**Product:** heavy four-axis SCARA assembly robot arm, controller in a separate cabinet

**Who and why**
- Machine builders who buy our arms for their own lines need to place and stack parts too heavy for small SCARAs, without paying for a six-axis robot.
- Volume: 600 a year.

**Performance**
- Reach 1,200 mm, and in to 450 mm from the base axis; at least 220° of sweep
- Stroke 400 mm; tool end from 250 mm above the mounting face to 50 mm below it
- Payload 60 kg, of which 25 kg at full speed; centre of mass up to 100 mm off the tool axis; inertia up to 0.5 kg m² at full roll speed
- With 25 kg raised: 4 m/s at full reach. Lift: 0.5 m/s
- Repeatability ±0.05 mm

**Fits into**
- Pedestal top 320 × 300 mm: four M16 on 200 × 220 mm, two 10 mm dowels
- Grippers clamp on a 25 mm h7 shaft end, hub 35 mm long
- Four 6 mm air lines and a 15-pole socket, carried from the base to the outer arm
- At most 1,250 mm high and 150 kg
- 220 V three-phase, 4,250 W of motors

**Safety and service**
- Dry indoor factories, IP20
- Category 1 stop; the load stays up when power goes, and an operator can lower it afterwards
- The drives that lift and turn the tool can be reached without undoing a cable or air line

**Cost and making**
- Cost to make: €7,500 without cabinet; tooling €120,000 in all
- We are a robot builder with a machine shop and an assembly hall. We cut no gears, and our mill holds two bores in line to 0.035 mm at best.

---

## What 60 kg at 1.2 m asks

The payload alone tilts the shoulder with 60 × 9.81 × 1.2 = 706 N m and the elbow with 353 N m. With the arms, the swing, a 4 m/s² lift and the load 100 mm off the quill, I estimate 1,920 N m at the shoulder. The elbow sees about 700 N m while the lift accelerates.

Two links of 600 mm give the reach. Folded to 145° they bring the tool in to 2 × 600 × cos 72.5° = 361 mm.

## Choices that shape the arm

| Question | Taken | Weighed against it | Why it loses |
|---|---|---|---|
| What lifts? | Only the quill and its carriage | The whole arm on a column | 145 kg × 13.8 m/s² = 2,000 N, against 940 N |
| Lift and roll | Spline shaft, with a separate screw 60 mm behind | One shaft with crossed screw and spline grooves | More grooves in the shaft that the swing bends |
| Shoulder joint | Cycloidal reducer, bearings good for 2,150 N m | Same diameter, 1,666 N m | Below 1,920 N m |
| Lines to the outer arm | Conduit over the top | Through the joints | Motor shaft and input gear fill both centres |
| Arms | Cored castings | Milled from solid | A 60 kg block for a first arm under 30 kg; the cost aim rules it out |

## Four axes, need against supply

Inertias are estimates.

| Axis | Needs | Drive gives, rated / peak | Limit in the path |
|---|---|---|---|
| Shoulder | 100 kg m² to 3.84 rad/s in 0.5 s: 770 N m | 310 / 900 N m | Reducer peak 1,960 N m |
| Elbow | 21 kg m² to 5.5 rad/s in 0.4 s: 290 N m | 145 / 410 N m | Reducer peak 412 N m; bearings 882 N m |
| Lift | 68 kg × 13.8 m/s² = 940 N | 1,300 / 2,400 N | Ball screw 11.1 kN |
| Roll | 0.5 kg m² to 17.5 rad/s in 0.3 s: 29 N m | 34 / 50 N m | Belt pull 1,430 N of 1,650 N |

Motors of 1.5, 1, 1 and 0.75 kW use up the 4,250 W. Reducers, gearhead, screw, spline, rail, pulleys and belts are bought, since we cut no gears.

The shoulder motor hangs under a milled seat plate, with the reducer on top. The elbow's reducer sits in the second arm, with its motor above it, up into the hood. Steel rings 8 mm thick spread the output screws' force over the aluminium.

## Keeping the load's moment off the screw

The carriage runs on a size 25 rail, on an extruded column, so the 20 mm screw carries force along its axis and little else. The screw turns at 1,980 rpm and whirls at about 3,200. Two 16 mm rods tie the carriage to a plate with a bearing on the quill, just above the tool.

The 28 mm spline shaft sets the limit. I allow 185 N m at its nut, which keeps it under 100 MPa. The middle of the nut lies 188 mm above the raised tool end, so the side force may reach 185 / 0.188 = 984 N there, but only 185 / 0.588 = 315 N at full stroke. That holds for a load centred at the tool end; one that hangs lower or off the axis leaves less. The controller slows the arms as the quill goes down.

## Getting the lines across, and the hood off

A gooseneck lifts the bundle behind the base; a 42 mm conduit crosses to a swivel over the elbow. Both joints together twist the lines by 277° over 0.9 m, or 308° a metre; the cable is rated for 360°.

A closed hood would be trapped by the conduit. Its rear wall therefore has a slot, 50 mm wide at the rim and 46 mm at the top. A steel strip fills the slot and stays on the arm, where it also steadies the user panel. With the elbow straight, six screws free the hood.

## Stopping

The drives brake the arms. Shoulder and elbow have no holding brakes, because gravity doesn't turn them. The lift motor's 4 N m brake holds 4 × 1.5 × 2π / 0.02 = 1,885 N at the tool, against 667 N of weight.

End stops take 20 J at the shoulder and 12 J at the elbow: a push by hand or a jog. At full speed the shoulder carries some 700 J, so the controller slows the arms toward their limits. Two shock absorbers take up to 42 J from a lift that overruns downward; together they are rated for 62 J.

## Pieces at 600 a year

| Pieces | Material | Process, and what it asks |
|---|---|---|
| Base | Cast iron | Cored sand casting, milled; 1.2° draft |
| Arms, gooseneck | Aluminium A356 | Cored sand casting, milled; the second arm's 13 mm wall feeds its 10 mm ledges, and the 14 mm ones are chilled |
| Seat plate, screw support, carriage, tie plate | Aluminium 6061-T6 | Milled |
| Elbow motor adapter | Aluminium 6061-T6 | Turned, then milled |
| Lift column | Aluminium 6063-T6 | Extruded, sawn, milled |
| Hood, end caps | ABS | Injection moulded |
| Rear panel, gland plate, gooseneck cover | Stainless steel 304 | Laser cut; panel and cover bent |
| Hood strip, bracket legs | Galvanised steel DX51D | Laser cut, bent |
| Access covers, user panel | Aluminium 5052-H32 | Laser cut, drilled |
| Clamp rings, stop blocks | Steel C45 | Laser cut; blocks counterbored |
| Stop peg, spacers | Steel C45 | Turned |
| Motor plates, retainers, tray, washers, stop disc | Mild steel S235 | Laser cut |
| Tension bars | Mild steel S235 | Sawn, drilled |
| Guide rods | Hardened shaft steel | Cut, ends turned |
| Buffers | TPU, polyurethane foam | Sawn |
| Boards | FR4 | Etched, populated |

Both arms share one bowed section, turned over on the second, so one cap fits all four ends. That leaves two moulds to pay for.

## Building and servicing it

1. Centre the shoulder motor on the seat plate, tighten it and lower both into the base. Add the reducer, then the first arm, bolted through its top opening.
2. On the bench, build the elbow drive, spline and roll drive into the second arm.
3. Build the lift as a unit, lower it over the spline shaft, then fit its motor and belt.
4. Hoist the second arm on and bolt it from below.
5. Fit tray, panels, gooseneck and harness. Test, set the encoder zeros with a 4 mm key in the joints' notches, and close the hood.

To change the encoder cells, slacken both cable glands and draw the rear panel back; its lines have service loops.

## Verdict on the brief

| Target | Verdict |
|---|---|
| Reach 1,200, inner 450 mm | Met: 1,200 and 361 mm |
| Sweep 220° | Met: 264° |
| Stroke 400 mm; tool end +250 to −50 mm | Met: 400 mm; +322 to −78 mm |
| 60 kg, 25 kg at full speed | 25 kg at full speed: missed at full stroke, where the shoulder alone brings 3.84² × 1.2 × 25 = 442 N against 315 N, and when both arms swing the same way at once, as (3.84² + 9.34²) × 0.6 × 25 = 1,530 N, over the shaft's 984 N. 60 kg: to be tested, at 60% of arm speed for one joint at a time with the quill raised; both together would bring 1,320 N, so the controller then holds them to 40%, which brings 1,320 × (40 / 60)² = 587 N, within the (185 − 59) / 0.188 = 670 N that a load 100 mm off the axis leaves; for such a load the roll drive needs them slower still |
| 100 mm offset | To be tested; by estimate 1,920 of 2,150 N m at the shoulder, and 700 + 83 = 783 of 882 N m at the elbow before any swing. The offset weight also takes 59 of the shaft's 185 N m |
| 0.5 kg m² | Met with the load centred: 29 of 34 N m, up to full speed in 0.3 s. With 25 kg 100 mm off the axis: missed with the quill more than about 20 mm down, as full roll speed brings 25 × 0.1 × 17.5² = 766 N, against (185 − 25) / 0.588 = 272 N at full stroke. Either a thicker shaft bears it or, if the buyer agrees, the controller must slow the roll by load, offset and stroke; neither is in the model yet |
| 4 m/s raised; lift 0.5 m/s | Met: 3.84 × 1.2 = 4.6 m/s; 0.66 m/s |
| ±0.05 mm | To be tested |
| Height 1,250 mm, mass 150 kg | Met: 1,103 mm, and by estimate 120 to 130 kg, to be weighed |
| Pedestal and gripper | Met: foot 280 × 258 mm, holes for M16 on 200 × 220 mm and for two 10 mm dowels; 43 mm of free shaft |
| Air lines and socket | Met: four 6 mm tubes and 15 cores run from the rear panel to the user panel |
| 220 V, 4,250 W | Met |
| IP20 | To be tested |
| Category 1 stop | To be tested; estimated within 43° at the shoulder and 38° at the elbow, with friction helping |
| Load held, then lowered | Held: met while the belt is whole, 1,885 N against 667 N; missed if it breaks. Lowered: to be tested. The release button needs the cabinet's 24 V, which fails with the mains, so a battery of 24 V and 3.4 Ah in the cabinet takes over while the button is pressed. The lift's brake, the lamp and the encoders draw up to 24 + 3 = 27 W; with as much again kept for the screw's brake and the check that the screw follows the motor, ten minutes take 54 / 6 = 9 Wh of 82 |
| Drives reached, no line undone | Met, elbow straight |
| Cost and tooling | Not costed; served by castings, shared caps and two moulds. Before release it needs prices for all pieces and assembly, and for the tooling: patterns and core boxes for four castings, both moulds and the column's die |

Trade-offs I accept, save where I name a change:
- The arms slow down with heavy loads, with a lowered quill, and when both swing fast the same way. A question to the buyer: is full speed with 25 kg enough with the quill raised and one joint swinging at a time, and may the roll slow down for a load off its axis? If not, a thicker spline shaft must bear 1,530 × 0.588 = 900 N m instead of 185, which adds weight and cost; much of that moment also reaches the elbow's bearings, good for 882 N m, so they have to be checked with it.
- The lift's brake sits on the motor, so a broken belt lets the load fall: 68 × 9.81 × 0.4 = 267 J over the full stroke, far more than the absorbers take. A second spring brake must act on the screw itself, closed by a sensor there as soon as the screw stops following the motor, and the release button must not open it again until the belt is renewed; its room, its cost and the drop before it bites have to be worked out.
- With 60 kg held 100 mm off axis, the roll drive's 50 N m resists only 8.3 m/s² sideways. Both arms at 40% bring 587 / 60 = 9.8 m/s², which would turn the load, so the controller must hold them below 8.3, speeding up and braking included; that limit has to be set before release.
- The end stops don't safeguard people; the machine builder must guard the full sweep.
- The reducer asks for registers in line within about 0.03 mm, and our mill gives 0.035 mm at the shoulder. The motor's register is therefore bored 0.3 mm wider than its spigot, and the motor is centred on the reducer's register with a dial gauge before its screws are tightened, which takes time on every robot.

The model below has neither the screw's brake and sensor nor a thicker shaft. It can't be released before the screw has the first two; the shaft waits for the buyer's answer.

design.py (build123d, millimetres) builds the pieces and their assembly, and ends with product, the parts list, where each made piece names the folder of its shop programs. Its other words: bodies: what moves as one, the first standing still; joins: how the copies of a body hold; joints: a tree, each at 0 in the pose drawn; flexible: thin and springy; stops: copies that meet at the end of a range; couples: gears, screws, belts and cables; cables: drawn only; order: each copy with the way it comes from, and how far; show: about six seconds of the product at work; stands: false if it is held, hung or bolted down; mounted: what a wall, door or bench holds; yearly: how many are made in a year; spec: the ratings, loads, sizes and flows of such a product; drives: what moves each axis; tools: tool points with their payload; unit: two parts of one bought reducer or screw; tolerances: datums, sizes and fits that matter, by piece. Part 1 of 4:

FILE: design.py
"""The shoulder axis stands at the origin and the arms lie along +x. Castings, covers and the plates that
span them are drawn in these robot coordinates; round parts and bought units around their own axis."""

import math
from collections import namedtuple
from functools import cache

from build123d import *


# ---- Axes
ELBOW_X = 600
TOOL_X = 1200
STROKE, OVERTRAVEL = 400, 2
SHOULDER_RANGE, ELBOW_RANGE, ROLL_RANGE = 132, 145, 360

# ---- Base
FOOT_REAR, FOOT_FRONT, FOOT_HALF, FOOT_H, FOOT_CORNER = -165, 115, 129, 26, 14
FOOT_BOLT_X, FOOT_BOLT_Y, FOOT_BOLT_D = (-120, 80), 110, 18  # for M16
FOOT_DOWEL_X, FOOT_DOWEL_D = 58, 10
FOOT_RELIEF = (-80, 40, 2)  # from, to, depth
DRAINS = [(x, y) for x in (-42, 2) for y in (-20, 20)]  # condensate leaves through the relief
BASE_TOP, SEAT_TOP = 291, 321
COLUMN = [(20, 109), (110, 109), (200, 111), (BASE_TOP, 116)]  # height, radius of the nose
BASE_HALF, BASE_BLEND, BASE_REAR = 80, 150, -195
BASE_STEP = (170, 200)  # the rear face slopes outward between these heights
BASE_WALL, BASE_FLOOR, BASE_RIM, BASE_FLANGE = 10, 14, 15, 23
DOOR_HALF, DOOR_SILL, BAY_FRONT = 56, 25, -118  # opening behind the rear panel
SEAT_PILOT_D, SEAT_PILOT_H, SEAT_PCD = 180, 10, 204
SEAT_CORNER = (-176, 68)  # rear screws of the seat plate
SEAT_DOWEL, SEAT_DOWEL_D, DOWEL_L = (-140, 68), 8, 24  # clocks the seat plate on the base
EYE_BOLTS = (-160, 45)  # M12 threads; to hoist the robot, its arms are folded and strapped, and a sling goes round them
ZERO_MARK = (4, 5, 3)  # width, length, depth: at zero, a 4 mm key passes through the notches on both sides of a joint
CAST_DRAFT, CAST_FILLET, ROOT_FILLET, STOCK = 1.2, 4, 3, 3
SLIP = 0.12  # clearance of a pilot in a milled register
CENTRING = 0.3  # play of the shoulder motor in its register; a dial gauge centres it on the reducer's
EDGE_BREAK, SHEET_BREAK, SEAT_CORNER_R = 0.5, 0.3, 1  # on the cut edges that a hand meets, milled and of sheet; on the seat plate's rear corners

# ---- Arms: one bowed section, wide side down on the first and up on the second
ARM_H, ARM_HALF, ARM_EDGE = 133, (105, 102, 95), 3  # half widths: wide side, middle, narrow side
ARM_END_R = 240
ARM1_LOW, ARM1_ENDS = 332, (-110, 691)
ARM2_LOW, ARM2_ENDS = 477, (502, 1280)
ARM1_TOP, ARM2_TOP = ARM1_LOW + ARM_H, ARM2_LOW + ARM_H
ARM_WALL, ARM_FRAME, ARM_WINDOW = 13, 20, (150, 83)
RIB_T, RIB_H, ARM1_RIBS, ARM2_RIBS = 10, 16, (230, 450), (720, 900, 1020)
SHOULDER_RECESS = [(194, 355), (164, 378)]  # diameter, top; clears the reducer's flange and case
SHOULDER_DECK, ELBOW_PAD = 407, (128, 439)  # top of the deck; diameter and underside of the pad, as cast
SHOULDER_RING, ELBOW_RING, RING_T = (124, 60), (98, 44), 8  # steel rings spread the output screws' force over the casting
COVER_SIDE, COVER_R, COVER_PITCH, ACCESS_D = 140, 9, 116, 130  # flush covers over both reducers' screws
CAP_T, CAP_WALL, CAP_EDGE, CAP_BOSS, CAP_FLOOR = 6, 2.8, 2, 12, 2.5
CAP_SPOTS = [(91, 13), (83, 120)]  # across, up from the wide side
QUILL_BOSS_X, QUILL_BOSS_D, QUILL_BOSS_LOW = 1171, 164, 468
OPENING_HALF, OPENING_FRONT = 76, 1182  # slot in the second arm's top
ELBOW_SEAT, QUILL_SEAT, BUSH_SEAT = 506, 495, 501
ELBOW_BOSS, SPLINE_BOSS, BUSH_BOSS = (162, 150), (126, 112), (60, 50)  # diameters of boss and spot face
ARM2_DRAINS = [(x, y) for x in (750, 1060) for y in (-25, 25)]  # in the floor
LEDGE_T, TRAY_LEDGE_T, PAD_H, PAD_OUT, LEDGE_SCREW_Y = 14, 10, 2, 75, 64
Ledge = namedtuple("Ledge", "rear front top inner thick", defaults=[LEDGE_T])
TRAY_LEDGE, ROLL_LEDGE, LIFT_LEDGE = Ledge(660, 760, 583, 52, TRAY_LEDGE_T), Ledge(782, 897, 556, 52), Ledge(924, 1106, 583, 52)
LEDGES = [TRAY_LEDGE, ROLL_LEDGE, LIFT_LEDGE, LIFT_LEDGE._replace(rear=1166, front=1188, inner=57)]  # the spline's flange passes between the last pair
LUG_X, LUG_L, LUG_H, LUG_PLAY = [596 + 140 * k for k in range(5)], 22, 12, 0.8  # locate the hood's skirt

# ---- Stops. Their buffers take 20 J at the shoulder and 12 J at the elbow: a move by hand, a jog, or what the dynamic brakes leave.
PEG_X, PEG_D, PEG_L, PEG_CORE, PEG_COLLAR, PEG_SUNK = 143, 41, 34, 33, 6, 3
PEG_PILOT, PEG_SCREW, PEG_BOSS = (32, 18), 16, (52, 62)  # the pilot takes the blow and its moment off the screw
STOP_H, STOP_R, STOP_PLAY = 16, 5, 0.2
ELBOW_STOP_SUNK, SIDE_STOP_SUNK, STOP_BACKING = 7, 6, 12  # pockets take the blow; the metal under them
ELBOW_STOP = (393, 36, 68)  # centre, length, width
SIDE_STOP, STOP_ANGLE = (802, 50, 48), ELBOW_RANGE + 0.3  # centre, length, inner edge; the elbow's angle at which it lies flat on a pad
STOP_PAD, STOP_PAD_SUNK = (24, 16, 2), 8.5  # polyurethane in both flanks of the elbow stop: length, thickness, corner
PEG_FLOOR = ARM1_LOW + PEG_SUNK + PEG_PILOT[1]

# ---- Gooseneck
NECK_BACK, NECK_TOP, NECK_TIP, NECK_FRONT, NECK_CHIN = -234, 617, (-199, 224), 15, 548
NECK_SLOPE, NECK_HEEL_ANGLE, NECK_KNEE, NECK_KNEE_R, NECK_HEAD_REAR = 35, 41, 481, 72, -62
NECK_THROAT = 461  # where the front face turns into the slope
NECK_WIDTHS = [(200, 40), (336, 40), (358, 29), (541, 29), (548, 31), (640, 31)]  # height, half width
NECK_WALL, NECK_ROOF, NECK_PORT = 8, 605, (18, 234, 287)  # port: half width, from, to
NECK_SCREW_Y, NECK_SCREW_Z = 21, (298, 314)
CONDUIT_X, CONDUIT_D, CONDUIT_THREAD, CONDUIT_BORE = -22, 42, 36, 30
CONDUIT_ARCH = [(6, 794, 62), (129, 917, 31), (325, 967, 0), (470, 943, -22)]  # x, z, slope
# The bundle in the conduit: each line's diameter and its lane (out of the arch, across)
LANES = {"power": (11.5, (-8.3, 0)), "signal": (8, (2.5, 0)), "user": (6, (10.5, 0)), "air 1": (6, (7, 8.3)), "air 2": (6, (7, -8.3)), "air 3": (6, (-2, 11)), "air 4": (6, (-2, -11))}
SWIVEL_TOP, SWIVEL_R, SWIVEL_ANGLE, SWIVEL_SOCKET = 829, 50, 51, (48, 35)

# ---- Hood
HOOD_WALL, HOOD_DRAFT, HOOD_STEP, SKIRT_TUCK = 3.5, 3, 2, 3  # the skirt's step runs out in the rear corners
HOOD_RIM, HOOD_ENDS = (508, 1274, 94), ((240, 42), (130, 70))  # rear, front, half width; bow and corner radius of each end
CROWN_X, CROWN_TOP, CROWN_R, SHOULDER_R = 670, 831, (1120, 420), 15  # the crown is bowed along and across
CREASE = [(500, 775), (607, 788), (736, 768), (873, 711), (1010, 665), (1147, 643), (1285, 632)]
TOWER_ROWS = [(640, 998, 1260, 76, 30, 56), (1058, 1029, 1232, 63, 26, 46)]  # height, rear, front, half width, corner radii
TOWER_TOP, TOWER_BOW, TOWER_BLEND = 1103, (400, 110), 42
WELL, WELL_FLOOR, WELL_WINDOW = (538, 770, 48, 28), 815, (537, 745, 28, 16)  # recess for the user panel: from, to, half width, corner
WELL_BLEND = (1.8, 5)  # inside and outside radius where the well's wall meets its floor and the crown
WELL_SCREWS = ((560, 754), 34)
HOOD_GATE, GATE_POCKET = (950, HOOD_RIM[2] - HOOD_WALL / 2), (14, 7, 2)  # under the rim; a pocket in the arm takes what is left of the gate
HOOD_BOSS, HOOD_BOSS_D, HOOD_BOSS_H, HOOD_WEB, INSERT = (1235, 67), 9, 80, 2, (5, 8)  # the front is screwed from below, through the arm's floor
SLOT_HALF, SLOT_DRAFT = 25, 0.5  # at the rim: a slot down the rear wall lets the hood pass the conduit, and a flush strip closes it
SLOT_RIB, SLOT_LUG = (2, 523, 195), (522, 9)  # a rib along each edge (thickness, front, height) stands behind a lug on the arm (centre, size)
STRIP_BACK, STRIP_FRONT, STRIP_SPACER = 511, 552, (8, 4.3, 8)  # the strip is also the stay of the user panel's rear end
STRIP_EARS, STRIP_FOOT_SCREWS, STRIP_HEAD_SCREWS = (528, 543, 67), ((537,), 61), ((545,), 14)  # from, to, half width; x and y

# ---- Sheet metal
SHEET, PLATE, BEND_R = 2, 4, 2
PANEL_HALF, PANEL_LOW, PANEL_TOP, PANEL_SCREW_Y, PANEL_SCREW_Z = 75, 12, 286, 68, (19, 160, 209, 277)
PANEL_NOTCH = (NECK_WIDTHS[0][1] + 0.5, NECK_TIP[1] - 3)  # goes round the gooseneck's root: half width, floor
GLAND_PLATE, GLAND_Z, GLAND_Y, GLAND_SCREWS = (48, 98, 3), 48, 22, (42, 17)
REAR_UNIONS = [(-6, 113), (-35, 113), (-6, 88), (-35, 88)]
REAR_DSUB, BREATHER_AT, SPARE_AT = (31, 128), (31, 88), (-35, 139)
USER_PANEL, USER_TOP = (535, 768, 58, 10), WELL_FLOOR - HOOD_WALL
STRIP_TOP, STRIP_BENDS = USER_TOP + STRIP_SPACER[2] + SHEET, (SHOULDER_R - SHEET, BEND_R)
TOP_UNIONS = [(654, -12), (654, 12), (678, -12), (678, 12)]
TOP_DSUB, BUTTON_AT, LAMP_AT = (729, 0), (704, 14), (704, -18)
# thread and pitch; head: hexagon or not, size, height; nose and height; tail; locknut; bore; socket at the top
Fitting = namedtuple("Fitting", "thread pitch hex head head_h nose height tail nut bore socket", defaults=[0, None])
GLAND = Fitting(25, 1.5, True, 30, 5, 30, 18, 10, 30, 14)
UNION = Fitting(14, 1, True, 17, 5, 13, 13, 16, 17, 6)
BREATHER = Fitting(20, 1.5, False, 30, 2, 12, 5, 10, 24, 3)
SPARE_GLAND = Fitting(16, 1.5, True, 20, 9, 17, 13, 10, 19, 0, (8, 8))
BUTTON = Fitting(16, 1, False, 18, 2, 13, 6, 22, 19)
LAMP = Fitting(10, 1, False, 13, 2, 7, 7, 18, 14)
CONDUIT_FITTING = Fitting(CONDUIT_THREAD, 1.5, True, 52, 12, 51, 13, 11, 0, CONDUIT_BORE)
SWIVEL_BASE = Fitting(CONDUIT_THREAD, 1.5, False, 53, 14, 51, 19, 11, 41, CONDUIT_BORE)
SLEEVE_H, SLEEVE_SOCKET, SLEEVE_LATCH = 44, 28, (12, 8, 31)  # windows of the conduit's lock ring: width, height, middle
NUT_H, FITTING_PLAY = 4, 0.4
DSUB_CUT, DSUB_TAIL, DSUB_PITCH, LOCK_POST = (28.8, 11.4), (27.5, 10.7, 10), 33.3, (4.75, 4.8, 10)  # IEC 60807-3, shell size A
LEG_Y, LEG_HALF, LEG_FLANGE, LEG_SCREW_Y, LEG_PITCH, LEG_WINDOW = 54, 50, 19, 44, 76, (60, 150, 12)
STANDOFF_H, BOARD_T = 8, 1.6
BATTERY_BOARD = ((-100, 0), (112, 84), -90)  # centre, size, turn: the cells lie just behind the rear panel
JUNCTION_BOARD = ((710, 20), (92, 62), 0)
BOARD_MARGIN = 4.5
CELL_X, HOLDER_HOLES = [-9.5 + 18 * k for k in range(4)], (2.6, 12, 46.5)  # AA holders: diameter and spread of their two holes
BATTERY_SOCKETS = {"shoulder": (-48, 0), "trunk": (-37, 0), "cabinet": (-26, 0)}  # on the board
JUNCTION_SOCKETS = {"trunk": (-30, 0), "elbow": (-16, 14), "roll": (4, 14), "lift": (24, 14), "brake": (34, -14), "button": (18, -14), "lamp": (4, -14)}
BLOCK_SIZE, BLOCK_PITCH, BLOCK_POLES = (96, 22, 24), 86, (12, 6.2)  # power terminal block
EARTH_BAR, EARTH_BAR_PITCH, EARTH_WAYS = (80, 9, 10), 70, (10, 6)  # one way for each earth wire and screen
BASE_BLOCK, BASE_BAR, TRAY_BLOCK, TRAY_BAR = (-27, 0), (-7, 0), (710, -26), (710, -45)
SEAT_EARTH, REAR_EARTH, TOP_EARTH = (-165, -20), (4, 150), (636, 0)  # on bare, machined or stainless faces
EARTH_LUG, TOOTHED_WASHER, STUD_L = (17, 0.8), (8, 4.3, 0.8), 12  # length and thickness; DIN 6798 A as fitted

# ---- Shoulder and elbow drives
Servo = namedtuple("Servo", "frame length flange spigot pcd screw shaft reach key brake socket")
LONG_KEY, SHORT_KEY, SOCKET = (6, 32), (6, 25), (18, 14, 8)
SHOULDER_SERVO = Servo(130, 150, 13, (110, 6), 145, 8, 22, 55, LONG_KEY, 0, (26, 20, 8))
ELBOW_SERVO = Servo(80, 128, 8, (70, 3), 90, 6, 19, 35, SHORT_KEY, 0, SOCKET)
LIFT_SERVO = ELBOW_SERVO._replace(length=158, brake=30)
ROLL_SERVO = ELBOW_SERVO._replace(length=112)
ENCODER_L, PLUG_GRIP, JOURNAL = 26, 0.03, (25, 1)  # the shaft's shoulder: diameter, and how far it stands beyond the spigot
# flange, case and output diameters; heights from the flange's motor side; both bolt circles; the input gear's seal; the crank pockets' number, spread and size; the output's O-ring
Reducer = namedtuple("Reducer", "flange case output spigot flange_h case_h output_h pcd bolts bolt out_pcd out_bolt motor_z seal ratio cranks face_ring")
SHOULDER_REDUCER = Reducer(189, 160, 135, 11, 24, 55, 63, 174, 16, 8, 96, 12, -40, (35, 52), 81, (3, 74, 30), 122)
ELBOW_REDUCER = Reducer(145, 124, 105, 10, 15, 55, 60, 135, 16, 6, 72, 10, -32, (28, 40), 57, (2, 58, 27), 92)
OUTPUT_BOLTS = (-30, 0, 30)  # RV output face: a group of three bolts between each two crank pockets
SEAL_H, CORD, FACE_GROOVE = 7, 3, (4, 2.4)
REDUCER_PLAY = 0.04  # the middle of H7 on h7
ADAPTER_D = 148
SEAT_PORT, ADAPTER_PORT, PORT_THREAD, SEALING_RING = (-73, 0), (-51, 0), 11, (10, 6.2, 1)  # M6 grease ports, for a DIN 71412 nipple
ELBOW_FLANGE_TOP = ELBOW_SEAT + ELBOW_REDUCER.flange_h
SEAT_LOW, SEAT_FLOOR = BASE_TOP - SEAT_PILOT_H, SEAT_TOP - SHOULDER_REDUCER.spigot - 2
SHOULDER_FACE, ELBOW_FACE = SEAT_TOP + SHOULDER_REDUCER.output_h, ELBOW_FLANGE_TOP - ELBOW_REDUCER.output_h

# ---- Quill
SPLINE_D, STUB_D, SPLINE_BORE, TOOL_TIP, COLLAR_TOP = 28, 25, 10, 322, 398
ROD_X, ROD_Y, ROD_D, ROD_LOW, ROD_CHAMFER = 1135, 46, 16, 360, 0.8
ROD_CROSS_HOLE = (5, 28)  # a tommy bar holds the rod while its screw is tightened: diameter, distance from the top
TIE_LOW, TIE_TOP, TIE_SLIT, TIE_CLAMP_X = 365, 385, 2, 1120
TIE_OUTLINE = [(1235, 24, 34), (1141, 60, 16), (1112, 60, 4), (1112, 32, 4), (1141, 32, 11)]  # one half: x, y, corner radius
TIE_BEARING, TIE_BEARING_LOW, CIRCLIP = (25, 47, 12), 368, (49.5, 1.75, 1.85)  # 6005; DIN 472 groove, ring, groove width
COLLAR_D, COLLAR_HOLES = 45, (-60, 10)  # the holes take a pin wrench
CARRIAGE_LOW, CARRIAGE_TOP = 1027, 1050
CARRIAGE_OUTLINE = [(1223, 36, 28), (1180, 55, 40), (1116, 55, 10)]
CARRIAGE_FLANGE, CARRIAGE_NECK_R, BLOCK_Z = (15, 50), 11, (CARRIAGE_LOW + CARRIAGE_TOP) / 2  # bolted to the rail's block: thickness and height; the block's middle
QUILL_BEARING, SCREW_BEARING, PROUD = (20, 37, 9), (15, 35, 11), 0.3  # 71904 and 7202 in pairs; even the narrowest pair stands proud of its seat, so the retainer clamps it
SEAT_DEPTH_BAND = 0.03  # plus or minus, on the depth of both pairs' seats
RETAINER, RETAINER_HOLE, RETAINER_PITCH = (46, 66, 18), 31, (28, 48)
QUILL_LOCKNUT, SCREW_LOCKNUT, LOCK_RING, THREAD_OUT = (32, 9.6), (24, 8.6), 2.6, 2.5  # GUK nuts: diameter, height; their nylon's height; thread beyond it
QUILL_SPACER = (25, 20.2, 5)  # lifts the quill's locknut out of the retainer, so a spanner gets at it
SHAFT_CLIP, SHAFT_CLIP_LOW = (26.6, 1.5, 1.6), 1024  # DIN 471 groove, ring, groove width: the shaft can't drop out of its nut
SPLINE_NUT = dict(ring=66, flange=106, flange_h=7, pcd=94, nut=50, head=60, top=515, spigot=40, length=80, pulley_pcd=51)
BUSH = dict(d=28, length=37, flange=48, flange_h=6, pcd=38)
SCREW_X, SCREW_D, SCREW_LEAD = 1140, 20, 20  # its top is free: it whirls at 3200 rpm and runs at 1980
BALL_NUT = dict(d=39, length=47, flange=62, flange_h=10, flats=46, pcd=50)
NUT_FLOAT = 1  # the nut finds the screw's axis before it is tightened
SUPPORT, SUPPORT_TOP, SUPPORT_SCREW_X = (1042, 1200, 73, 12), 609, (1052, 1096, 1177)  # from, to, half width, corner
SUPPORT_WINDOW, SUPPORT_NOTCH, ROD_WAY = (1059, 1117.5, 26.5, 6), 39, 20  # let the block, the spline shaft and the rods pass
# An overrun at full speed and load brings up to 42 J downward. Two shock absorbers take it at an even force, with 2300 N at the tool, before the carriage
# meets the bearing retainer 11.7 on; the reducers' momentary moments allow 2700 N. Upward it brings 25 J, which squeezes the top buffer by 10.
BUFFER_AT, BUFFER = (1160, 47), dict(thread=14, length=70, stroke=12, rod=5, button=11, nut=(17, 5))  # M14 x 1.5, flush with the support's top
TOP_BUFFER = (40, 15, 5)  # diameter; heights of the cellular polyurethane and of its disc

# ---- Column and rail: they take the load's moment and the quill's side force off the ball screw
COLUMN_X, COLUMN_HALF, COLUMN_TOP, COLUMN_WALL, COLUMN_R = (1046, 1108), 41, 1082, 14, (8, 3)
COLUMN_SCREW_X, COLUMN_DOWEL_X, COLUMN_DOWEL_D = (1053, 1078, 1101), 1065.5, 6
RAIL_X, RAIL_SUNK, RAIL_LOW, RAIL_L, RAIL_PITCH, RAIL_THREAD = COLUMN_X[0] + COLUMN_WALL, 2, 579, 515, 60, 12  # the block stays whole on the rail with either buffer squeezed
RAIL = dict(width=23, height=22, waist=16.6)  # size 25, tapped M6 from below
BLOCK = dict(height=40, gap=5.5, width=48, length=84, body=58, holes=(35, 35), thread=8)  # size 25

# ---- Belt drives
# the back's and the land's distance from the pitch line; half a tooth and half a groove: along the belt, depth
Belt = namedtuple("Belt", "name pitch back land tooth groove")
HTD_5M = Belt("HTD 5M", 5, 1.17, 0.57, [(0.58, 1.94), (1.07, 1.6), (1.44, 0.97), (1.8, 0)], [(0.9, 2.15), (1.55, 1.1), (1.95, 0)])
AT10 = Belt("AT10", 10, 1.1, 0.9, [(2.5, 2.5), (3.7, 0)], [(2.7, 2.6), (3.9, 0)])
Drive = namedtuple("Drive", "belt teeth small large width low")
LIFT_DRIVE = Drive(HTD_5M, 90, 24, 36, 15, 557)
ROLL_DRIVE = Drive(AT10, 89, 16, 22, 32, SPLINE_NUT["top"])  # pulls 970 N rated and 1430 N at its peak; its teeth bear 1650, its cords 4700
PULLEY_FLANGE, PULLEY_HUB, END_WASHER = 1.5, 33, (26, 4)
LOCKNUT_TOP, LOCKNUT_RECESS = 567, 36  # in the screw's pulley, with room for a socket
GEARHEAD_L, GEARHEAD_REACH, GEARHEAD_RATIO = 111, 40, 12
MOTOR_PLATE, PLATE_SLOT_X, PLATE_SLOT_TRAVEL = (88, 148, 10), 28, 7
BAR_W, BAR_GAP, PULL_Y = 12, 6, 44

# ---- Screws
THREAD_PITCH = {3: 0.5, 4: 0.7, 5: 0.8, 6: 1, 8: 1.25, 10: 1.5, 12: 1.75, 16: 2, BUFFER["thread"]: 1.5, CONDUIT_THREAD: 1.5}
TAP_DRILL = {3: 2.5, 4: 3.3, 5: 4.2, 6: 5, 8: 6.8, 10: 8.5, 12: 10.2, 16: 14, BUFFER["thread"]: 12.5, CONDUIT_THREAD: 34.5}
CLEAR = {3: 3.4, 4: 4.5, 5: 5.5, 6: 6.6, 8: 9, 10: 11, 12: 13.5, 16: 17.5}
HEAD = {3: 5.5, 4: 7, 5: 8.5, 6: 10, 8: 13, 10: 16, 12: 18, 16: 24}
COUNTERBORE = {4: 8, 5: 10, 6: 11, 8: 15, 16: 26}
HEX_KEY = {3: 2.5, 4: 3, 5: 4, 6: 5, 8: 6, 10: 8, 12: 10, 16: 14}
REAMING, WASHER = 0.2, (12, 6.4, 1.6)

CUT, KEEP = Mode.SUBTRACT, Mode.INTERSECT
STANDING = (Align.CENTER, Align.CENTER, Align.MIN)
HANGING = (Align.CENTER, Align.CENTER, Align.MAX)
FLIP = Rot(180, 0, 0)


# ======== Places


def tan(degrees):
    return math.tan(math.radians(degrees))


def polar(r, degrees, centre=(0, 0)):
    return centre[0] + r * math.cos(math.radians(degrees)), centre[1] + r * math.sin(math.radians(degrees))


def ring(d, count, start=0, centre=(0, 0)):
    return [polar(d / 2, start + 360 * k / count, centre) for k in range(count)]


def grid(dx, dy, centre=(0, 0)):
    return [(centre[0] + i * dx / 2, centre[1] + j * dy / 2) for i in (-1, 1) for j in (-1, 1)]


def row(count, pitch):
    return [pitch * (k - (count - 1) / 2) for k in range(count)]


def both_sides(xs, y):
    return [(x, side * y) for x in xs for side in (-1, 1)]


def up(z, spots):
    return [Pos(x, y, z) for x, y in spots]


def down(z, spots):
    return [Pos(x, y, z) * FLIP for x, y in spots]


def facing(normal, points):
    return [Location(Plane(point, z_dir=normal)) for point in points]


def raised(places, by):
    return [place * Pos(0, 0, by) for place in places]


def moved(by, places):
    return [by * place for place in places]


def about(at, turn=0, flipped=False):
    return Pos(*at) * Rot(0, 0, turn) * (FLIP if flipped else Location())


def pitch_radius(drive, teeth):
    return teeth * drive.belt.pitch / math.tau


def belt_centres(drive):
    """The distance between the pulleys at which the stock belt is taut."""
    r1, r2 = (pitch_radius(drive, teeth) for teeth in (drive.small, drive.large))
    rest = drive.teeth * drive.belt.pitch - math.pi * (r1 + r2)
    return (rest + math.sqrt(rest**2 - 8 * (r2 - r1) ** 2)) / 4


def arm_end(y, inset=0):
    """How far the rounded end of an arm falls back from its tip at y."""
    return ARM_END_R - math.sqrt((ARM_END_R - inset) ** 2 - y**2)


ELBOW, TOOL, SCREW_AT = (ELBOW_X, 0), (TOOL_X, 0), (SCREW_X, 0)
RODS = both_sides([ROD_X], ROD_Y)
LIFT_MOTOR_X, ROLL_MOTOR_X = SCREW_X - belt_centres(LIFT_DRIVE), TOOL_X - belt_centres(ROLL_DRIVE)
MOTOR_PLATES = [Pos(LIFT_MOTOR_X, 0, LIFT_LEDGE.top), Pos(ROLL_MOTOR_X, 0, ROLL_LEDGE.top)]
BAR_X = -MOTOR_PLATE[0] / 2 - BAR_GAP - BAR_W / 2
CAPS = [Pos(ARM1_ENDS[0], 0, ARM1_LOW) * Rot(0, 0, 180), Pos(ARM1_ENDS[1], 0, ARM1_LOW), Pos(ARM2_ENDS[0], 0, ARM2_TOP) * Rot(0, 180, 0), Pos(ARM2_ENDS[1], 0, ARM2_TOP) * FLIP]
CAP_SEATS = facing((1, 0, 0), [(-arm_end(y + CAP_BOSS / 2) - 1, side * y, z) for y, z in CAP_SPOTS for side in (-1, 1)])
COVERS = [Pos(0, 0, ARM1_TOP - PLATE), Pos(ELBOW_X, 0, ARM1_LOW + PLATE) * FLIP]
SIDE_STOPS = [about((SIDE_STOP[0], side * SIDE_STOP[2], ARM2_LOW + SIDE_STOP_SUNK), 90 + 90 * side, True) for side in (-1, 1)]
ELBOW_STOP_AT = Pos(ELBOW_STOP[0], 0, ARM1_TOP - ELBOW_STOP_SUNK)
RINGS = [Pos(0, 0, SHOULDER_DECK - STOCK), Pos(*ELBOW, ELBOW_PAD[1] + STOCK) * FLIP]
BLOCK_X, BUFFERS = RAIL_X + BLOCK["height"], both_sides([BUFFER_AT[0]], BUFFER_AT[1])
RAIL_AT, BLOCK_AT = (Location(Plane((RAIL_X, 0, z), (0, 0, 1), (1, 0, 0))) for z in (RAIL_LOW + RAIL_L / 2, BLOCK_Z))
BUFFER_TOP = CARRIAGE_LOW - STROKE - OVERTRAVEL
TRAY_X, TRAY_TOP = (TRAY_LEDGE.rear + TRAY_LEDGE.front) / 2, TRAY_LEDGE.top + PLATE
LEGS = [Pos(TRAY_X, 0, TRAY_TOP) * Rot(0, 0, turn) for turn in (0, 180)]
LEG_H = USER_TOP - PLATE - TRAY_TOP
NECK_HEEL = NECK_TIP[1] + (NECK_TIP[0] - NECK_BACK) / tan(NECK_HEEL_ANGLE)
NECK_NAPE = NECK_KNEE + (NECK_HEAD_REAR - NECK_BACK) * tan(NECK_SLOPE)
ABOVE, BELOW, AHEAD, REARWARD = (0, 0, 1), (0, 0, -1), (1, 0, 0), (-1, 0, 0)


def on_panel(spots, out=SHEET):
    """Places on the rear panel, from (y, z); their x axis is upright."""
    return [Location(Plane(((FOOT_REAR if z < BASE_STEP[1] else BASE_REAR) - out, y, z), x_dir=(0, 0, 1), z_dir=REARWARD)) for y, z in spots]


def on_neck(corner, slope, runs, y):
    """Places on the gooseneck's back, along the face that leaves the corner at that slope."""
    nx, nz = polar(1, slope + 90)
    return facing((nx, 0, nz), [(x, side * y, z) for x, z in (polar(run, slope, corner) for run in runs) for side in (-1, 1)])


# ======== Holes
# kind: tap (blind), tap through, clear, counterbore, countersink (size is the screw's), drill, spot, ream, break (size is the hole's; a break is the chamfer on its mouth).
# Each place lies in the hole's mouth, its z pointing out; sink is the depth of a counterbore, or of the drill where it goes on past a tap or reamer.
Holes = namedtuple("Holes", "kind size places depth sink", defaults=[0])

SEAT_SPOTS = ring(SEAT_PCD, 8, 22.5) + both_sides([SEAT_CORNER[0]], SEAT_CORNER[1])
PANEL_SPOTS = [(side * PANEL_SCREW_Y, z) for z in PANEL_SCREW_Z for side in (-1, 1)]
GLAND_SPOTS = grid(2 * GLAND_SCREWS[0], 2 * GLAND_SCREWS[1], (0, GLAND_Z))
NECK_SPOTS = [(side * NECK_SCREW_Y, z) for z in NECK_SCREW_Z for side in (-1, 1)]
NECK_COVER_PLACES = [
    *on_neck((NECK_BACK, NECK_HEEL), 90 + NECK_HEEL_ANGLE, (-10, -34), NECK_WIDTHS[0][1] - NECK_WALL / 2),
    *on_neck((NECK_BACK, NECK_HEEL), 90, (18,), NECK_WIDTHS[0][1] - NECK_WALL / 2),
    *on_neck((NECK_BACK, NECK_HEEL), 90, (160,), NECK_WIDTHS[2][1] - NECK_WALL / 2),
    *on_neck((NECK_BACK, NECK_KNEE), NECK_SLOPE, (56, 194), NECK_WIDTHS[2][1] - NECK_WALL / 2),
]
HOOD_BOSSES = both_sides([HOOD_BOSS[0]], HOOD_BOSS[1])
SHOULDER_CASE_SPOTS = ring(SHOULDER_REDUCER.pcd, SHOULDER_REDUCER.bolts)
ELBOW_CASE_SPOTS = ring(ELBOW_REDUCER.pcd, ELBOW_REDUCER.bolts, 0, ELBOW)
COVER_SPOTS = grid(COVER_PITCH, COVER_PITCH)
ELBOW_STOP_SPOTS, SIDE_STOP_SPOTS = grid(18, 32), [(-15, 11), (15, 11), (0, 25)]
SPLINE_SPOTS = ring(SPLINE_NUT["pcd"], 6, 0, TOOL)
BUSH_SPOTS = [spot for rod in RODS for spot in ring(BUSH["pcd"], 4, 45, rod)]
NUT_SPOTS = [polar(BALL_NUT["pcd"] / 2, angle) for angle in (60, 120, 240, 300)]
SUPPORT_SPOTS = both_sides(SUPPORT_SCREW_X, LEDGE_SCREW_Y)
COLUMN_SPOTS, COLUMN_DOWELS = (both_sides(xs, COLUMN_HALF - COLUMN_WALL / 2) for xs in (COLUMN_SCREW_X, [COLUMN_DOWEL_X]))
RAIL_SPOTS, BLOCK_SPOTS = [(x, 0) for x in row(8, RAIL_PITCH)], grid(*BLOCK["holes"])
SLOT_SPOTS, BAR_SPOTS = grid(2 * PLATE_SLOT_X, 2 * LEDGE_SCREW_Y), both_sides([BAR_X], LEDGE_SCREW_Y)
TRAY_SPOTS, LEG_TOP_SPOTS = grid(LEG_PITCH, 2 * (LEDGE_SCREW_Y + 4), (TRAY_X, 0)), grid(LEG_PITCH, 2 * LEG_SCREW_Y, (TRAY_X, 0))
WELL_SPOTS, STRIP_FOOT_SPOTS, STRIP_HEAD_SPOTS = (both_sides(*screws) for screws in (WELL_SCREWS, STRIP_FOOT_SCREWS, STRIP_HEAD_SCREWS))
PULL_POINTS = [(y, MOTOR_PLATE[2] / 2) for y in (-PULL_Y, PULL_Y)]


def board_spots(board):
    return grid(board[1][0] - 2 * BOARD_MARGIN, board[1][1] - 2 * BOARD_MARGIN)


def board_at(board, z):
    return about((*board[0], z), board[2])


def board_holes(board, z):
    return moved(board_at(board, z), up(0, board_spots(board)))


def output_spots(reducer):
    groups = reducer.cranks[0]
    return [polar(reducer.out_pcd / 2, 360 * k / groups + angle) for k in range(groups) for angle in OUTPUT_BOLTS]


def pair(centre, dx, dy=0):
    return [(centre[0] + way * dx / 2, centre[1] + way * dy / 2) for way in (-1, 1)]


def motor_spots(servo):
    return ring(servo.pcd, 4, 45)


def on_each(places, inner):
    return [place * spot for place in places for spot in inner]


FOOT_BOLTS, FOOT_DOWELS = both_sides(FOOT_BOLT_X, FOOT_BOLT_Y), both_sides([FOOT_DOWEL_X], FOOT_BOLT_Y)
FOOT_FACE = FOOT_H + (FOOT_HALF - FOOT_BOLT_Y) * tan(CAST_DRAFT)
BASE_HOLES = [
    Holes("drill", FOOT_BOLT_D, down(0, FOOT_BOLTS), FOOT_H + 1),
    Holes("ream", FOOT_DOWEL_D, down(0, FOOT_DOWELS), FOOT_H + 1),
    Holes("tap through", 3, [place * FLIP for place in board_holes(BATTERY_BOARD, 0)], BASE_FLOOR),
    Holes("tap through", 4, down(0, pair(BASE_BLOCK, 0, BLOCK_PITCH) + pair(BASE_BAR, 0, EARTH_BAR_PITCH)), BASE_FLOOR),
    Holes("tap", 8, up(BASE_TOP, SEAT_SPOTS), 16),
    Holes("ream", SEAT_DOWEL_D, up(BASE_TOP, [SEAT_DOWEL]), DOWEL_L / 2, DOWEL_L / 2 + 3),
]
DRAIN_HOLES = [Holes("clear", 6, down(FOOT_RELIEF[2], DRAINS), BASE_FLOOR)]
BASE_JIG_HOLES = [Holes("tap", 4, on_panel(PANEL_SPOTS, 0), 10)]
FOOT_BREAKS = [Holes("break", d, up(FOOT_FACE, spots), EDGE_BREAK) for d, spots in ((FOOT_BOLT_D, FOOT_BOLTS), (FOOT_DOWEL_D, FOOT_DOWELS))]
SEAT_HOLES = [
    Holes("counterbore", 8, up(SEAT_TOP, SEAT_SPOTS), SEAT_TOP - BASE_TOP, 9),
    Holes("tap", 8, up(SEAT_TOP, SHOULDER_CASE_SPOTS), 18),
    Holes("tap", 8, down(SEAT_LOW, motor_spots(SHOULDER_SERVO)), 15),
    Holes("tap", 6, down(SEAT_LOW, [SEAT_PORT]), PORT_THREAD, SEAT_FLOOR - SEAT_LOW),
    Holes("tap", 12, up(SEAT_TOP, both_sides([EYE_BOLTS[0]], EYE_BOLTS[1])), 21),
    Holes("tap", 4, down(BASE_TOP, [SEAT_EARTH]), 10),
    Holes("ream", SEAT_DOWEL_D, down(BASE_TOP, [SEAT_DOWEL]), DOWEL_L / 2 + 2, DOWEL_L / 2 + 5),
    Holes("tap", 6, facing(REARWARD, [(BASE_REAR, y, z) for y, z in NECK_SPOTS]), 15),
]
NECK_HOLES = [
    Holes("countersink", 6, facing(REARWARD, [(BASE_REAR - NECK_WALL, y, z) for y, z in NECK_SPOTS]), NECK_WALL),
    Holes("tap through", CONDUIT_THREAD, up(NECK_TOP, [(CONDUIT_X, 0)]), NECK_TOP - NECK_ROOF + 1),  # M36 x 1.5 for the conduit fitting
    Holes("tap", 3, NECK_COVER_PLACES, 6),
]
NECK_COVER_HOLES = [Holes("clear", 3, raised(NECK_COVER_PLACES, SHEET), SHEET)]
ARM1_HOLES = [
    Holes("clear", SHOULDER_REDUCER.out_bolt, moved(RINGS[0], up(0, output_spots(SHOULDER_REDUCER))), SHOULDER_DECK - STOCK - SHOULDER_FACE),
    Holes("clear", ELBOW_REDUCER.out_bolt, moved(RINGS[1], up(0, output_spots(ELBOW_REDUCER))), ELBOW_FACE - ELBOW_PAD[1] - STOCK),
    Holes("tap through", 4, on_each(COVERS, up(0, COVER_SPOTS)), ARM_WALL - PLATE),
    Holes("tap through", 6, moved(ELBOW_STOP_AT, up(0, ELBOW_STOP_SPOTS)), STOP_BACKING),
    Holes("tap", PEG_SCREW, down(PEG_FLOOR, [(PEG_X, 0)]), 29),
    Holes("tap", 6, RINGS, PORT_THREAD, SHOULDER_DECK - STOCK - SHOULDER_FACE),
]
ARM1_JIG_HOLES = [Holes("tap", 4, on_each(CAPS[:2], CAP_SEATS), 9)]
ARM2_HOLES = [
    Holes("tap through", 6, down(ARM2_LOW, ELBOW_CASE_SPOTS), ELBOW_SEAT - ARM2_LOW),
    Holes("tap through", 6, on_each(SIDE_STOPS, up(0, SIDE_STOP_SPOTS)), STOP_BACKING),
    Holes("tap through", 6, up(LIFT_LEDGE.top, SUPPORT_SPOTS), LEDGE_T + PAD_H),
]
ARM2_DRAIN_HOLES = [Holes("clear", 6, down(ARM2_LOW, ARM2_DRAINS), ARM_WALL)]
ARM2_JIG_HOLES = [
    Holes("tap", 4, on_each(CAPS[2:], CAP_SEATS), 9),
    Holes("tap through", 4, up(ARM2_TOP, STRIP_FOOT_SPOTS), ARM_WALL),
    Holes("clear", 4, up(ARM2_TOP, HOOD_BOSSES), ARM_WALL),
    Holes("drill", COUNTERBORE[4], down(ARM2_LOW, HOOD_BOSSES), ARM_WALL),  # for the screw and its driver
    *(Holes("break", d, down(ARM2_LOW, spots), EDGE_BREAK) for d, spots in ((COUNTERBORE[4], HOOD_BOSSES), (CLEAR[6], ARM2_DRAINS))),
    Holes("tap through", 6, on_each(MOTOR_PLATES, up(0, SLOT_SPOTS)), LEDGE_T + PAD_H),
    Holes("tap through", 5, on_each(MOTOR_PLATES, up(0, BAR_SPOTS)), LEDGE_T + PAD_H),
    Holes("tap through", 5, up(TRAY_LEDGE.top, TRAY_SPOTS), TRAY_LEDGE_T + PAD_H),
    Holes("tap", 5, up(QUILL_SEAT, SPLINE_SPOTS), 12),
    Holes("tap", 4, up(BUSH_SEAT, BUSH_SPOTS), 12),
]
HOOD_HOLES = [Holes("clear", 4, up(WELL_FLOOR, WELL_SPOTS), HOOD_WALL)]
ADAPTER_H = -ELBOW_REDUCER.motor_z
ADAPTER_HOLES = [
    Holes("clear", 6, up(ADAPTER_H, ring(ELBOW_REDUCER.pcd, ELBOW_REDUCER.bolts)), ADAPTER_H),
    Holes("tap", 6, up(ADAPTER_H, motor_spots(ELBOW_SERVO)), 14),
    Holes("tap", 6, up(ADAPTER_H, [ADAPTER_PORT]), PORT_THREAD, ADAPTER_H - ELBOW_REDUCER.spigot - 1),
]
MOTOR_PLATE_HOLES = [
    Holes("tap through", 6, up(MOTOR_PLATE[2], motor_spots(LIFT_SERVO)), MOTOR_PLATE[2]),
    Holes("tap", 5, facing(REARWARD, [(-MOTOR_PLATE[0] / 2, y, z) for y, z in PULL_POINTS]), 14),
]
BAR_HOLES = [
    Holes("clear", 5, up(MOTOR_PLATE[2], both_sides([0], LEDGE_SCREW_Y)), MOTOR_PLATE[2]),
    Holes("clear", 5, facing(REARWARD, [(-BAR_W / 2, y, z) for y, z in PULL_POINTS]), BAR_W),
]
SUPPORT_H = SUPPORT_TOP - LIFT_LEDGE.top
SUPPORT_HOLES = [
    Holes("counterbore", 6, up(SUPPORT_TOP, SUPPORT_SPOTS), SUPPORT_H, 7),
    Holes("counterbore", 6, down(LIFT_LEDGE.top, COLUMN_SPOTS), SUPPORT_H, 7),
    Holes("ream", COLUMN_DOWEL_D, up(SUPPORT_TOP, COLUMN_DOWELS), DOWEL_L / 2, SUPPORT_H),
    Holes("drill", ROD_WAY, up(SUPPORT_TOP, RODS), SUPPORT_H),
    Holes("tap", 4, up(SUPPORT_TOP, grid(*RETAINER_PITCH, SCREW_AT)), 10),
    Holes("tap through", BUFFER["thread"], down(LIFT_LEDGE.top, BUFFERS), SUPPORT_H),
]
COLUMN_HOLES = [Holes("clear", 6, moved(RAIL_AT, up(0, RAIL_SPOTS)), COLUMN_WALL)]
COLUMN_JIG_HOLES = [Holes("tap", 6, down(SUPPORT_TOP, COLUMN_SPOTS), 18), Holes("ream", COLUMN_DOWEL_D, down(SUPPORT_TOP, COLUMN_DOWELS), DOWEL_L / 2 + 3)]
CARRIAGE_H, NUT_SEAT = CARRIAGE_TOP - CARRIAGE_LOW, CARRIAGE_LOW + BALL_NUT["flange_h"]
CARRIAGE_HOLES = [
    Holes("clear", 5, moved(Pos(SCREW_X, 0, 0), up(CARRIAGE_TOP, NUT_SPOTS)), CARRIAGE_TOP - NUT_SEAT),
    Holes("counterbore", 6, up(CARRIAGE_TOP, RODS), CARRIAGE_H, 7),
    Holes("spot", COUNTERBORE[6], moved(BLOCK_AT, up(BLOCK["height"] + CARRIAGE_FLANGE[0], BLOCK_SPOTS)), 6),
    Holes("clear", 6, moved(BLOCK_AT, down(BLOCK["height"], BLOCK_SPOTS)), CARRIAGE_FLANGE[0]),
    Holes("tap", 4, up(CARRIAGE_TOP, grid(*RETAINER_PITCH, TOOL)), 10),
]
TIE_MID, TIE_HALF = (TIE_LOW + TIE_TOP) / 2, TIE_OUTLINE[1][1]
TIE_CLAMPS = [place for side in (-1, 1) for place in facing((0, side, 0), [(TIE_CLAMP_X, side * TIE_HALF, TIE_MID)])]
TIE_EAR = TIE_HALF - ROD_Y + TIE_SLIT / 2  # from the side of the plate across the slit
TIE_HOLES = [
    Holes("ream", ROD_D, up(TIE_TOP, RODS), TIE_TOP - TIE_LOW),
    Holes("counterbore", 5, TIE_CLAMPS, TIE_EAR - TIE_SLIT / 2, 6),
    Holes("tap through", 5, raised(TIE_CLAMPS, -TIE_EAR), TIE_HALF - TIE_OUTLINE[3][1] - TIE_EAR),
]
ELBOW_STOP_HOLES = [Holes("counterbore", 6, up(STOP_H, ELBOW_STOP_SPOTS), STOP_H, 6.4)]
SIDE_STOP_HOLES = [Holes("counterbore", 6, up(STOP_H, SIDE_STOP_SPOTS), STOP_H, 6.4)]
STOP_DISC_HOLES = [Holes("countersink", 6, [Pos(0, 0, TOP_BUFFER[2])], TOP_BUFFER[2])]
COVER_HOLES = [Holes("countersink", 4, up(PLATE, COVER_SPOTS), PLATE)]
RETAINER_HOLES = [Holes("countersink", 4, up(PLATE, grid(*RETAINER_PITCH)), PLATE)]
PANEL_HOLES = [
    Holes("clear", 4, on_panel(PANEL_SPOTS + GLAND_SPOTS), SHEET),
    Holes("drill", 4, on_panel([REAR_EARTH]), SHEET),
    *(Holes("drill", f.thread + FITTING_PLAY, on_panel(spots), SHEET) for f, spots in ((UNION, REAR_UNIONS), (BREATHER, [BREATHER_AT]), (SPARE_GLAND, [SPARE_AT]))),
]
GLAND_PLATE_HOLES = [
    Holes("drill", GLAND.thread + FITTING_PLAY, up(SHEET, both_sides([0], GLAND_Y)), SHEET),
    Holes("clear", 4, up(SHEET, grid(2 * GLAND_SCREWS[1], 2 * GLAND_SCREWS[0])), SHEET),
]
USER_PANEL_CUT_HOLES = [Holes("drill", f.thread + FITTING_PLAY, up(USER_TOP, spots), PLATE) for f, spots in ((UNION, TOP_UNIONS), (BUTTON, [BUTTON_AT]), (LAMP, [LAMP_AT]), (SWIVEL_BASE, [ELBOW]))]
TRAY_CUT_HOLES = [Holes("clear", 5, up(TRAY_TOP, TRAY_SPOTS), PLATE)]
USER_PANEL_HOLES = [
    Holes("countersink", 4, up(USER_TOP, LEG_TOP_SPOTS), PLATE),
    Holes("tap through", 4, up(USER_TOP, WELL_SPOTS + STRIP_HEAD_SPOTS + [TOP_EARTH]), PLATE),
]
LEG_HOLES = [
    Holes("clear", 4, up(LEG_H, pair((0, LEG_SCREW_Y), LEG_PITCH)), SHEET),
    Holes("clear", 5, up(SHEET, pair((0, LEDGE_SCREW_Y + 4), LEG_PITCH)), SHEET),
]
TRAY_HOLES = [
    Holes("tap through", 3, board_holes(JUNCTION_BOARD, TRAY_TOP), PLATE),
    Holes("tap through", 4, up(TRAY_TOP, pair(TRAY_BLOCK, BLOCK_PITCH) + pair(TRAY_BAR, EARTH_BAR_PITCH)), PLATE),
]
STRIP_HOLES = [Holes("clear", 4, up(ARM2_TOP + SHEET, STRIP_FOOT_SPOTS) + up(STRIP_TOP, STRIP_HEAD_SPOTS), SHEET)]
ROD_L = CARRIAGE_LOW - ROD_LOW  # the rods butt on the carriage, and find their bushes before they are tightened
ROD_HOLES = [Holes("tap", 6, [Pos(0, 0, ROD_L)], 16)]
ROD_JIG_HOLES = [Holes("drill", ROD_CROSS_HOLE[0], facing(AHEAD, [(ROD_D / 2, 0, ROD_L - ROD_CROSS_HOLE[1])]), ROD_D)]


# ======== Features, each added to the part that is being built


def disc(d, z0, z1, spots=((0, 0),), mode=Mode.ADD):
    with Locations(up(z0, spots)):
        Cylinder(d / 2, z1 - z0, align=STANDING, mode=mode)


def slab(xs, ys, zs, mode=Mode.ADD):
    with Locations((min(xs), min(ys), min(zs))):
        Box(*(abs(b - a) for a, b in (xs, ys, zs)), align=Align.MIN, mode=mode)


def prism(face, z0, z1, mode=Mode.ADD, plane=Plane.XY):
    extrude(plane.offset(z0) * face, amount=z1 - z0, dir=plane.z_dir, mode=mode)


def turned(profile, mode=Mode.ADD):
    """Revolves a closed profile of (diameter, z) about the z axis."""
    revolve(Face(Wire.make_polygon([(d / 2, 0, z) for d, z in profile])), Axis.Z, mode=mode)


def hexagon(across_flats, z0, z1, mode=Mode.ADD):
    prism(outline(ring(across_flats / math.cos(math.pi / 6), 6)), z0, z1, mode)


def bore(d, z0, z1, at=(0, 0), lead=0.5):
    """A seat from its mouth z0 to its floor z1, with a lead-in."""
    way = math.copysign(1, z1 - z0)
    profile = [(0, z0), (d / 2 + lead, z0), (d / 2, z0 + way * lead), (d / 2, z1), (0, z1)]
    revolve(Face(Wire.make_polygon([(at[0] + r, at[1], z) for r, z in profile])), Axis((*at, 0), (0, 0, 1)), mode=CUT)


def recess(face, depth, floor):
    """A seat that rises from its floor's place, with a broken edge at its mouth."""
    prism(face, 0, depth, CUT, Plane(floor))
    extrude(Plane(floor).offset(depth - EDGE_BREAK) * face, amount=EDGE_BREAK, dir=Plane(floor).z_dir, taper=-45, mode=CUT)

def cut_holes(rows):
    for kind, size, places, depth, sink in rows:
        with Locations(places):
            Cylinder((CLEAR[size] if kind in ("clear", "counterbore", "countersink") else size) / 2, depth, align=HANGING, mode=CUT)
            if kind == "tap":
                Cylinder(TAP_DRILL[size] / 2, sink or depth + 2.5 * THREAD_PITCH[size], align=HANGING, mode=CUT)
            elif kind == "ream" and sink:
                Cylinder((size - REAMING) / 2, sink, align=HANGING, mode=CUT)
            elif kind == "counterbore":
                Cylinder(COUNTERBORE[size] / 2, sink, align=HANGING, mode=CUT)
            elif kind == "countersink":
                Cone(0.62 * size - 0.5, 1.12 * size, 0.5 * size + 0.5, align=HANGING, mode=CUT)
            elif kind == "break":
                Cone(size / 2 - depth, size / 2 + 3 * depth, 4 * depth, mode=CUT)


def outline(corners):
    """A face through corners (x, y) or (x, y, radius)."""
    points, runs = [Vector(c[0], c[1]) for c in corners], []
    for k, point in enumerate(points):
        back, ahead = (points[k - 1] - point).normalized(), (points[(k + 1) % len(points)] - point).normalized()
        r, half = corners[k][2] if len(corners[k]) > 2 else 0, math.radians(back.get_angle(ahead)) / 2
        middle = point + (back + ahead).normalized() * (r / math.sin(half) - r) if r else None
        runs.append((point + back * (r / math.tan(half)), middle, point + ahead * (r / math.tan(half))))
    edges = []
    for k, (start, middle, end) in enumerate(runs):
        if (start - runs[k - 1][2]).length > 1e-6:
            edges.append(Edge.make_line(runs[k - 1][2], start))
        if middle is not None:
            edges.append(Edge.make_three_point_arc(start, middle, end))
    return Face(Wire(edges))


def rectangle(length, width, r=0, centre=(0, 0)):
    return outline([(centre[0] + i * length / 2, centre[1] + j * width / 2, r) for i, j in ((-1, -1), (1, -1), (1, 1), (-1, 1))])


def span(x0, x1, half, r=0):
    return rectangle(x1 - x0, 2 * half, r, ((x0 + x1) / 2, 0))


def symmetric(half):
    """A face from the corners of its half at +y."""
    return outline(half + [(x, -y, *r) for x, y, *r in half[::-1] if y])


def zero_mark(edge, outward):
    """A notch with a round end in an edge at (x, y), which looks that way."""
    width, length, _ = ZERO_MARK
    return about((*edge, 0), outward) * rectangle(2 * length, width, width / 2)


def notch(mark, level, way):
    prism(mark, *sorted((level, level + way * ZERO_MARK[2])), CUT)
    extrude(Pos(0, 0, level + way * EDGE_BREAK) * mark, amount=EDGE_BREAK, dir=(0, 0, -way), taper=-45, mode=CUT)


SEAT_MARK, TIE_MARK = zero_mark((0, COLUMN[-1][1]), 90), zero_mark((TIE_OUTLINE[0][0], 0), 0)
SHOULDER_MARK, ELBOW_MARK = zero_mark((0, ARM_HALF[0]), 90), zero_mark((ELBOW_X, ARM_HALF[2]), 90)


def drafted(length, width, r, centre, z0, z1, draft, mode=Mode.ADD):
    """A block with round corners that narrows from z0 toward z1."""
    less = abs(z1 - z0) * tan(draft)
    loft([Pos(0, 0, z0) * rectangle(length, width, r, centre), Pos(0, 0, z1) * rectangle(length - 2 * less, width - 2 * less, r - less, centre)], ruled=True, mode=mode)


def strip(path, t, r):
    """The section of a bent sheet: its thickness lies left of the path; r gives each corner's inner radius."""
    points = [Vector(p) for p in path]
    ways = [(b - a).normalized() for a, b in zip(points, points[1:])]
    lefts = [Vector(-w.Y, w.X) for w in ways]
    near, far = [], []
    for k, point in enumerate(points):
        a, b = lefts[max(k - 1, 0)], lefts[min(k, len(lefts) - 1)]
        other = point + (a + b) * (t / (1 + a.dot(b)))
        radii = (0, 0) if k in (0, len(points) - 1) else (r[k - 1] + t, r[k - 1]) if a.cross(b).Z > 0 else (r[k - 1], r[k - 1] + t)
        near.append((point.X, point.Y, radii[0]))
        far.append((other.X, other.Y, radii[1]))
    return outline(near + far[::-1])


# ======== Base


def base_plan(radius, inset=0, rear=BASE_REAR - 40):
    """The round nose, blended into the flat flanks of the cable bay."""
    r, half, blend = radius - inset, BASE_HALF - inset, BASE_BLEND + inset
    centre = (-math.sqrt((r + blend) ** 2 - (half + blend) ** 2), half + blend)
    angle = math.degrees(math.atan2(centre[1], centre[0]))
    side = [polar(r, angle), polar(blend, (angle + 450) / 2, centre), (centre[0], half), (rear, half)]
    other = [(x, -y) for x, y in side]
    edges = [Edge.make_three_point_arc(other[0], (r, 0), side[0]), Edge.make_three_point_arc(*side[:3]), Edge.make_line(*side[2:])]
    return Face(Wire([*edges, Edge.make_line(side[3], other[3]), Edge.make_line(other[3], other[2]), Edge.make_three_point_arc(*other[2::-1])]))


def behind_base(inset=0):
    """All that lies behind the stepped rear face, seen from the side."""
    low, high = (z + inset * tan(22.5) for z in BASE_STEP)
    return outline([(FOOT_REAR + inset, -50), (FOOT_REAR + inset, low, BEND_R + SHEET), (BASE_REAR + inset, high, BEND_R), (BASE_REAR + inset, 400), (-300, 400), (-300, -50)])


def foot_plan():
    lean, flat = tan(CAST_DRAFT), BASE_HALF + 10
    return symmetric([(FOOT_FRONT, 0), (FOOT_FRONT - FOOT_HALF * lean, FOOT_HALF, FOOT_CORNER), (FOOT_REAR + (FOOT_HALF - flat) * lean, FOOT_HALF, FOOT_CORNER), (FOOT_REAR, flat), (BASE_REAR - 40, flat)])


@cache
def base_skin():
    """Column and foot, parted at y = 0, before the core shapes their rear."""
    wide = FOOT_HALF + 5
    with BuildPart() as skin:
        prism(symmetric([(0, 0), (0, wide), (FOOT_H - 5 * tan(CAST_DRAFT), wide), (FOOT_H + FOOT_HALF * tan(CAST_DRAFT), 0)]), BASE_REAR - 70, FOOT_FRONT + 10, plane=Plane((0, 0, 0), (0, 0, 1), (1, 0, 0)))
        loft([Pos(0, 0, z) * base_plan(r, rear=BASE_REAR - 50) for z, r in COLUMN])
        fillet(skin.edges(Select.NEW), CAST_FILLET)
        prism(Face(rectangle(800, 400).wire(), [foot_plan().wire()]), -1, FOOT_H + 10, CUT)
    return skin.part


@cache
def base_room():
    """What the core forms: the motor's room, the cable bay, the door and the rear face."""
    with BuildPart() as room:
        loft([Pos(0, 0, z) * base_plan(r, BASE_WALL) for z, r in [(BASE_FLOOR, COLUMN[0][1]), *COLUMN[1:]]])
        slab((-300, 200), (-150, 150), (BASE_TOP - BASE_FLANGE, 400), CUT)
        prism(behind_base(BASE_RIM), -150, 150, CUT, Plane.XZ)
        fillet([*room.faces().filter_by(Plane.XY).edges(), *(edge for edge in room.edges() if edge.center().X < FOOT_REAR + 2 * BASE_RIM and abs(edge.center().Y) > DOOR_HALF)], CAST_FILLET)
        slab((BASE_REAR - 20, BAY_FRONT), (-DOOR_HALF, DOOR_HALF), (DOOR_SILL, BASE_TOP + 40))
        disc(SEAT_PILOT_D - 2 * STOCK, BASE_TOP - BASE_FLANGE - 1, BASE_TOP + 40)
        prism(behind_base(), -150, 150, plane=Plane.XZ)
    return room.part


def make_base():
    with BuildPart() as base:
        add(base_skin())
        add(base_room(), mode=CUT)
        slab(FOOT_RELIEF[:2], (-150, 150), (0, FOOT_RELIEF[2]), CUT)
        bore(SEAT_PILOT_D, BASE_TOP, BASE_TOP - BASE_FLANGE - 1)
        cut_holes(BASE_HOLES + BASE_JIG_HOLES + DRAIN_HOLES + FOOT_BREAKS)
    return base.part


def seat_plan():
    plan = base_plan(COLUMN[-1][1], rear=BASE_REAR)
    return plan.fillet_2d(SEAT_CORNER_R, plan.vertices().group_by(Axis.X)[0])


def make_seat_plate():
    low, floor = SEAT_LOW, SEAT_FLOOR
    with BuildPart() as seat:
        prism(seat_plan(), BASE_TOP, SEAT_TOP)
        turned([(0, low), (SEAT_PILOT_D - SLIP - 1, low), (SEAT_PILOT_D - SLIP, low + 0.5), (SEAT_PILOT_D - SLIP, BASE_TOP), (0, BASE_TOP)])
        bore(SHOULDER_REDUCER.case, SEAT_TOP, floor, lead=1)
        bore(SHOULDER_REDUCER.seal[1], floor, floor - SEAL_H)
        bore(SHOULDER_SERVO.spigot[0] + CENTRING, low, low + SHOULDER_SERVO.spigot[1] + 1)
        disc(SHOULDER_REDUCER.seal[0] + 8, low, floor, mode=CUT)
        notch(SEAT_MARK, SEAT_TOP, -1)
        cut_holes(SEAT_HOLES)
    return seat.part


# ======== Gooseneck


def neck_back(out=0):
    """The line that the back cover lies on, from the tip to the nape, moved outward."""
    tip, nape = polar(out, 180 + NECK_HEEL_ANGLE, NECK_TIP), polar(out, 90 + NECK_SLOPE, (NECK_HEAD_REAR, NECK_NAPE))
    return [tip, (NECK_BACK - out, NECK_HEEL - out * tan(NECK_HEEL_ANGLE / 2)), (NECK_BACK - out, NECK_KNEE + out * tan(45 - NECK_SLOPE / 2)), nape]


def neck_front(inset=0):
    """The edge that faces the arm, from the root to the head."""
    throat = NECK_THROAT + inset * tan(45 - NECK_SLOPE / 2)
    chin = BASE_REAR - inset + (NECK_CHIN + inset - throat) / tan(NECK_SLOPE)
    return [(BASE_REAR - inset, throat, 30 + inset), (chin, NECK_CHIN + inset, 45 + inset), (NECK_FRONT - inset, NECK_CHIN + inset, 34 - inset)]


def neck_waist():
    """The widths without the swell of the head."""
    return [*NECK_WIDTHS[:3], (NECK_WIDTHS[-1][0], NECK_WIDTHS[2][1])]


NECK_SIDE = Plane((0, 0, 0), (0, 0, 1), (1, 0, 0))  # sketches of (height, width)
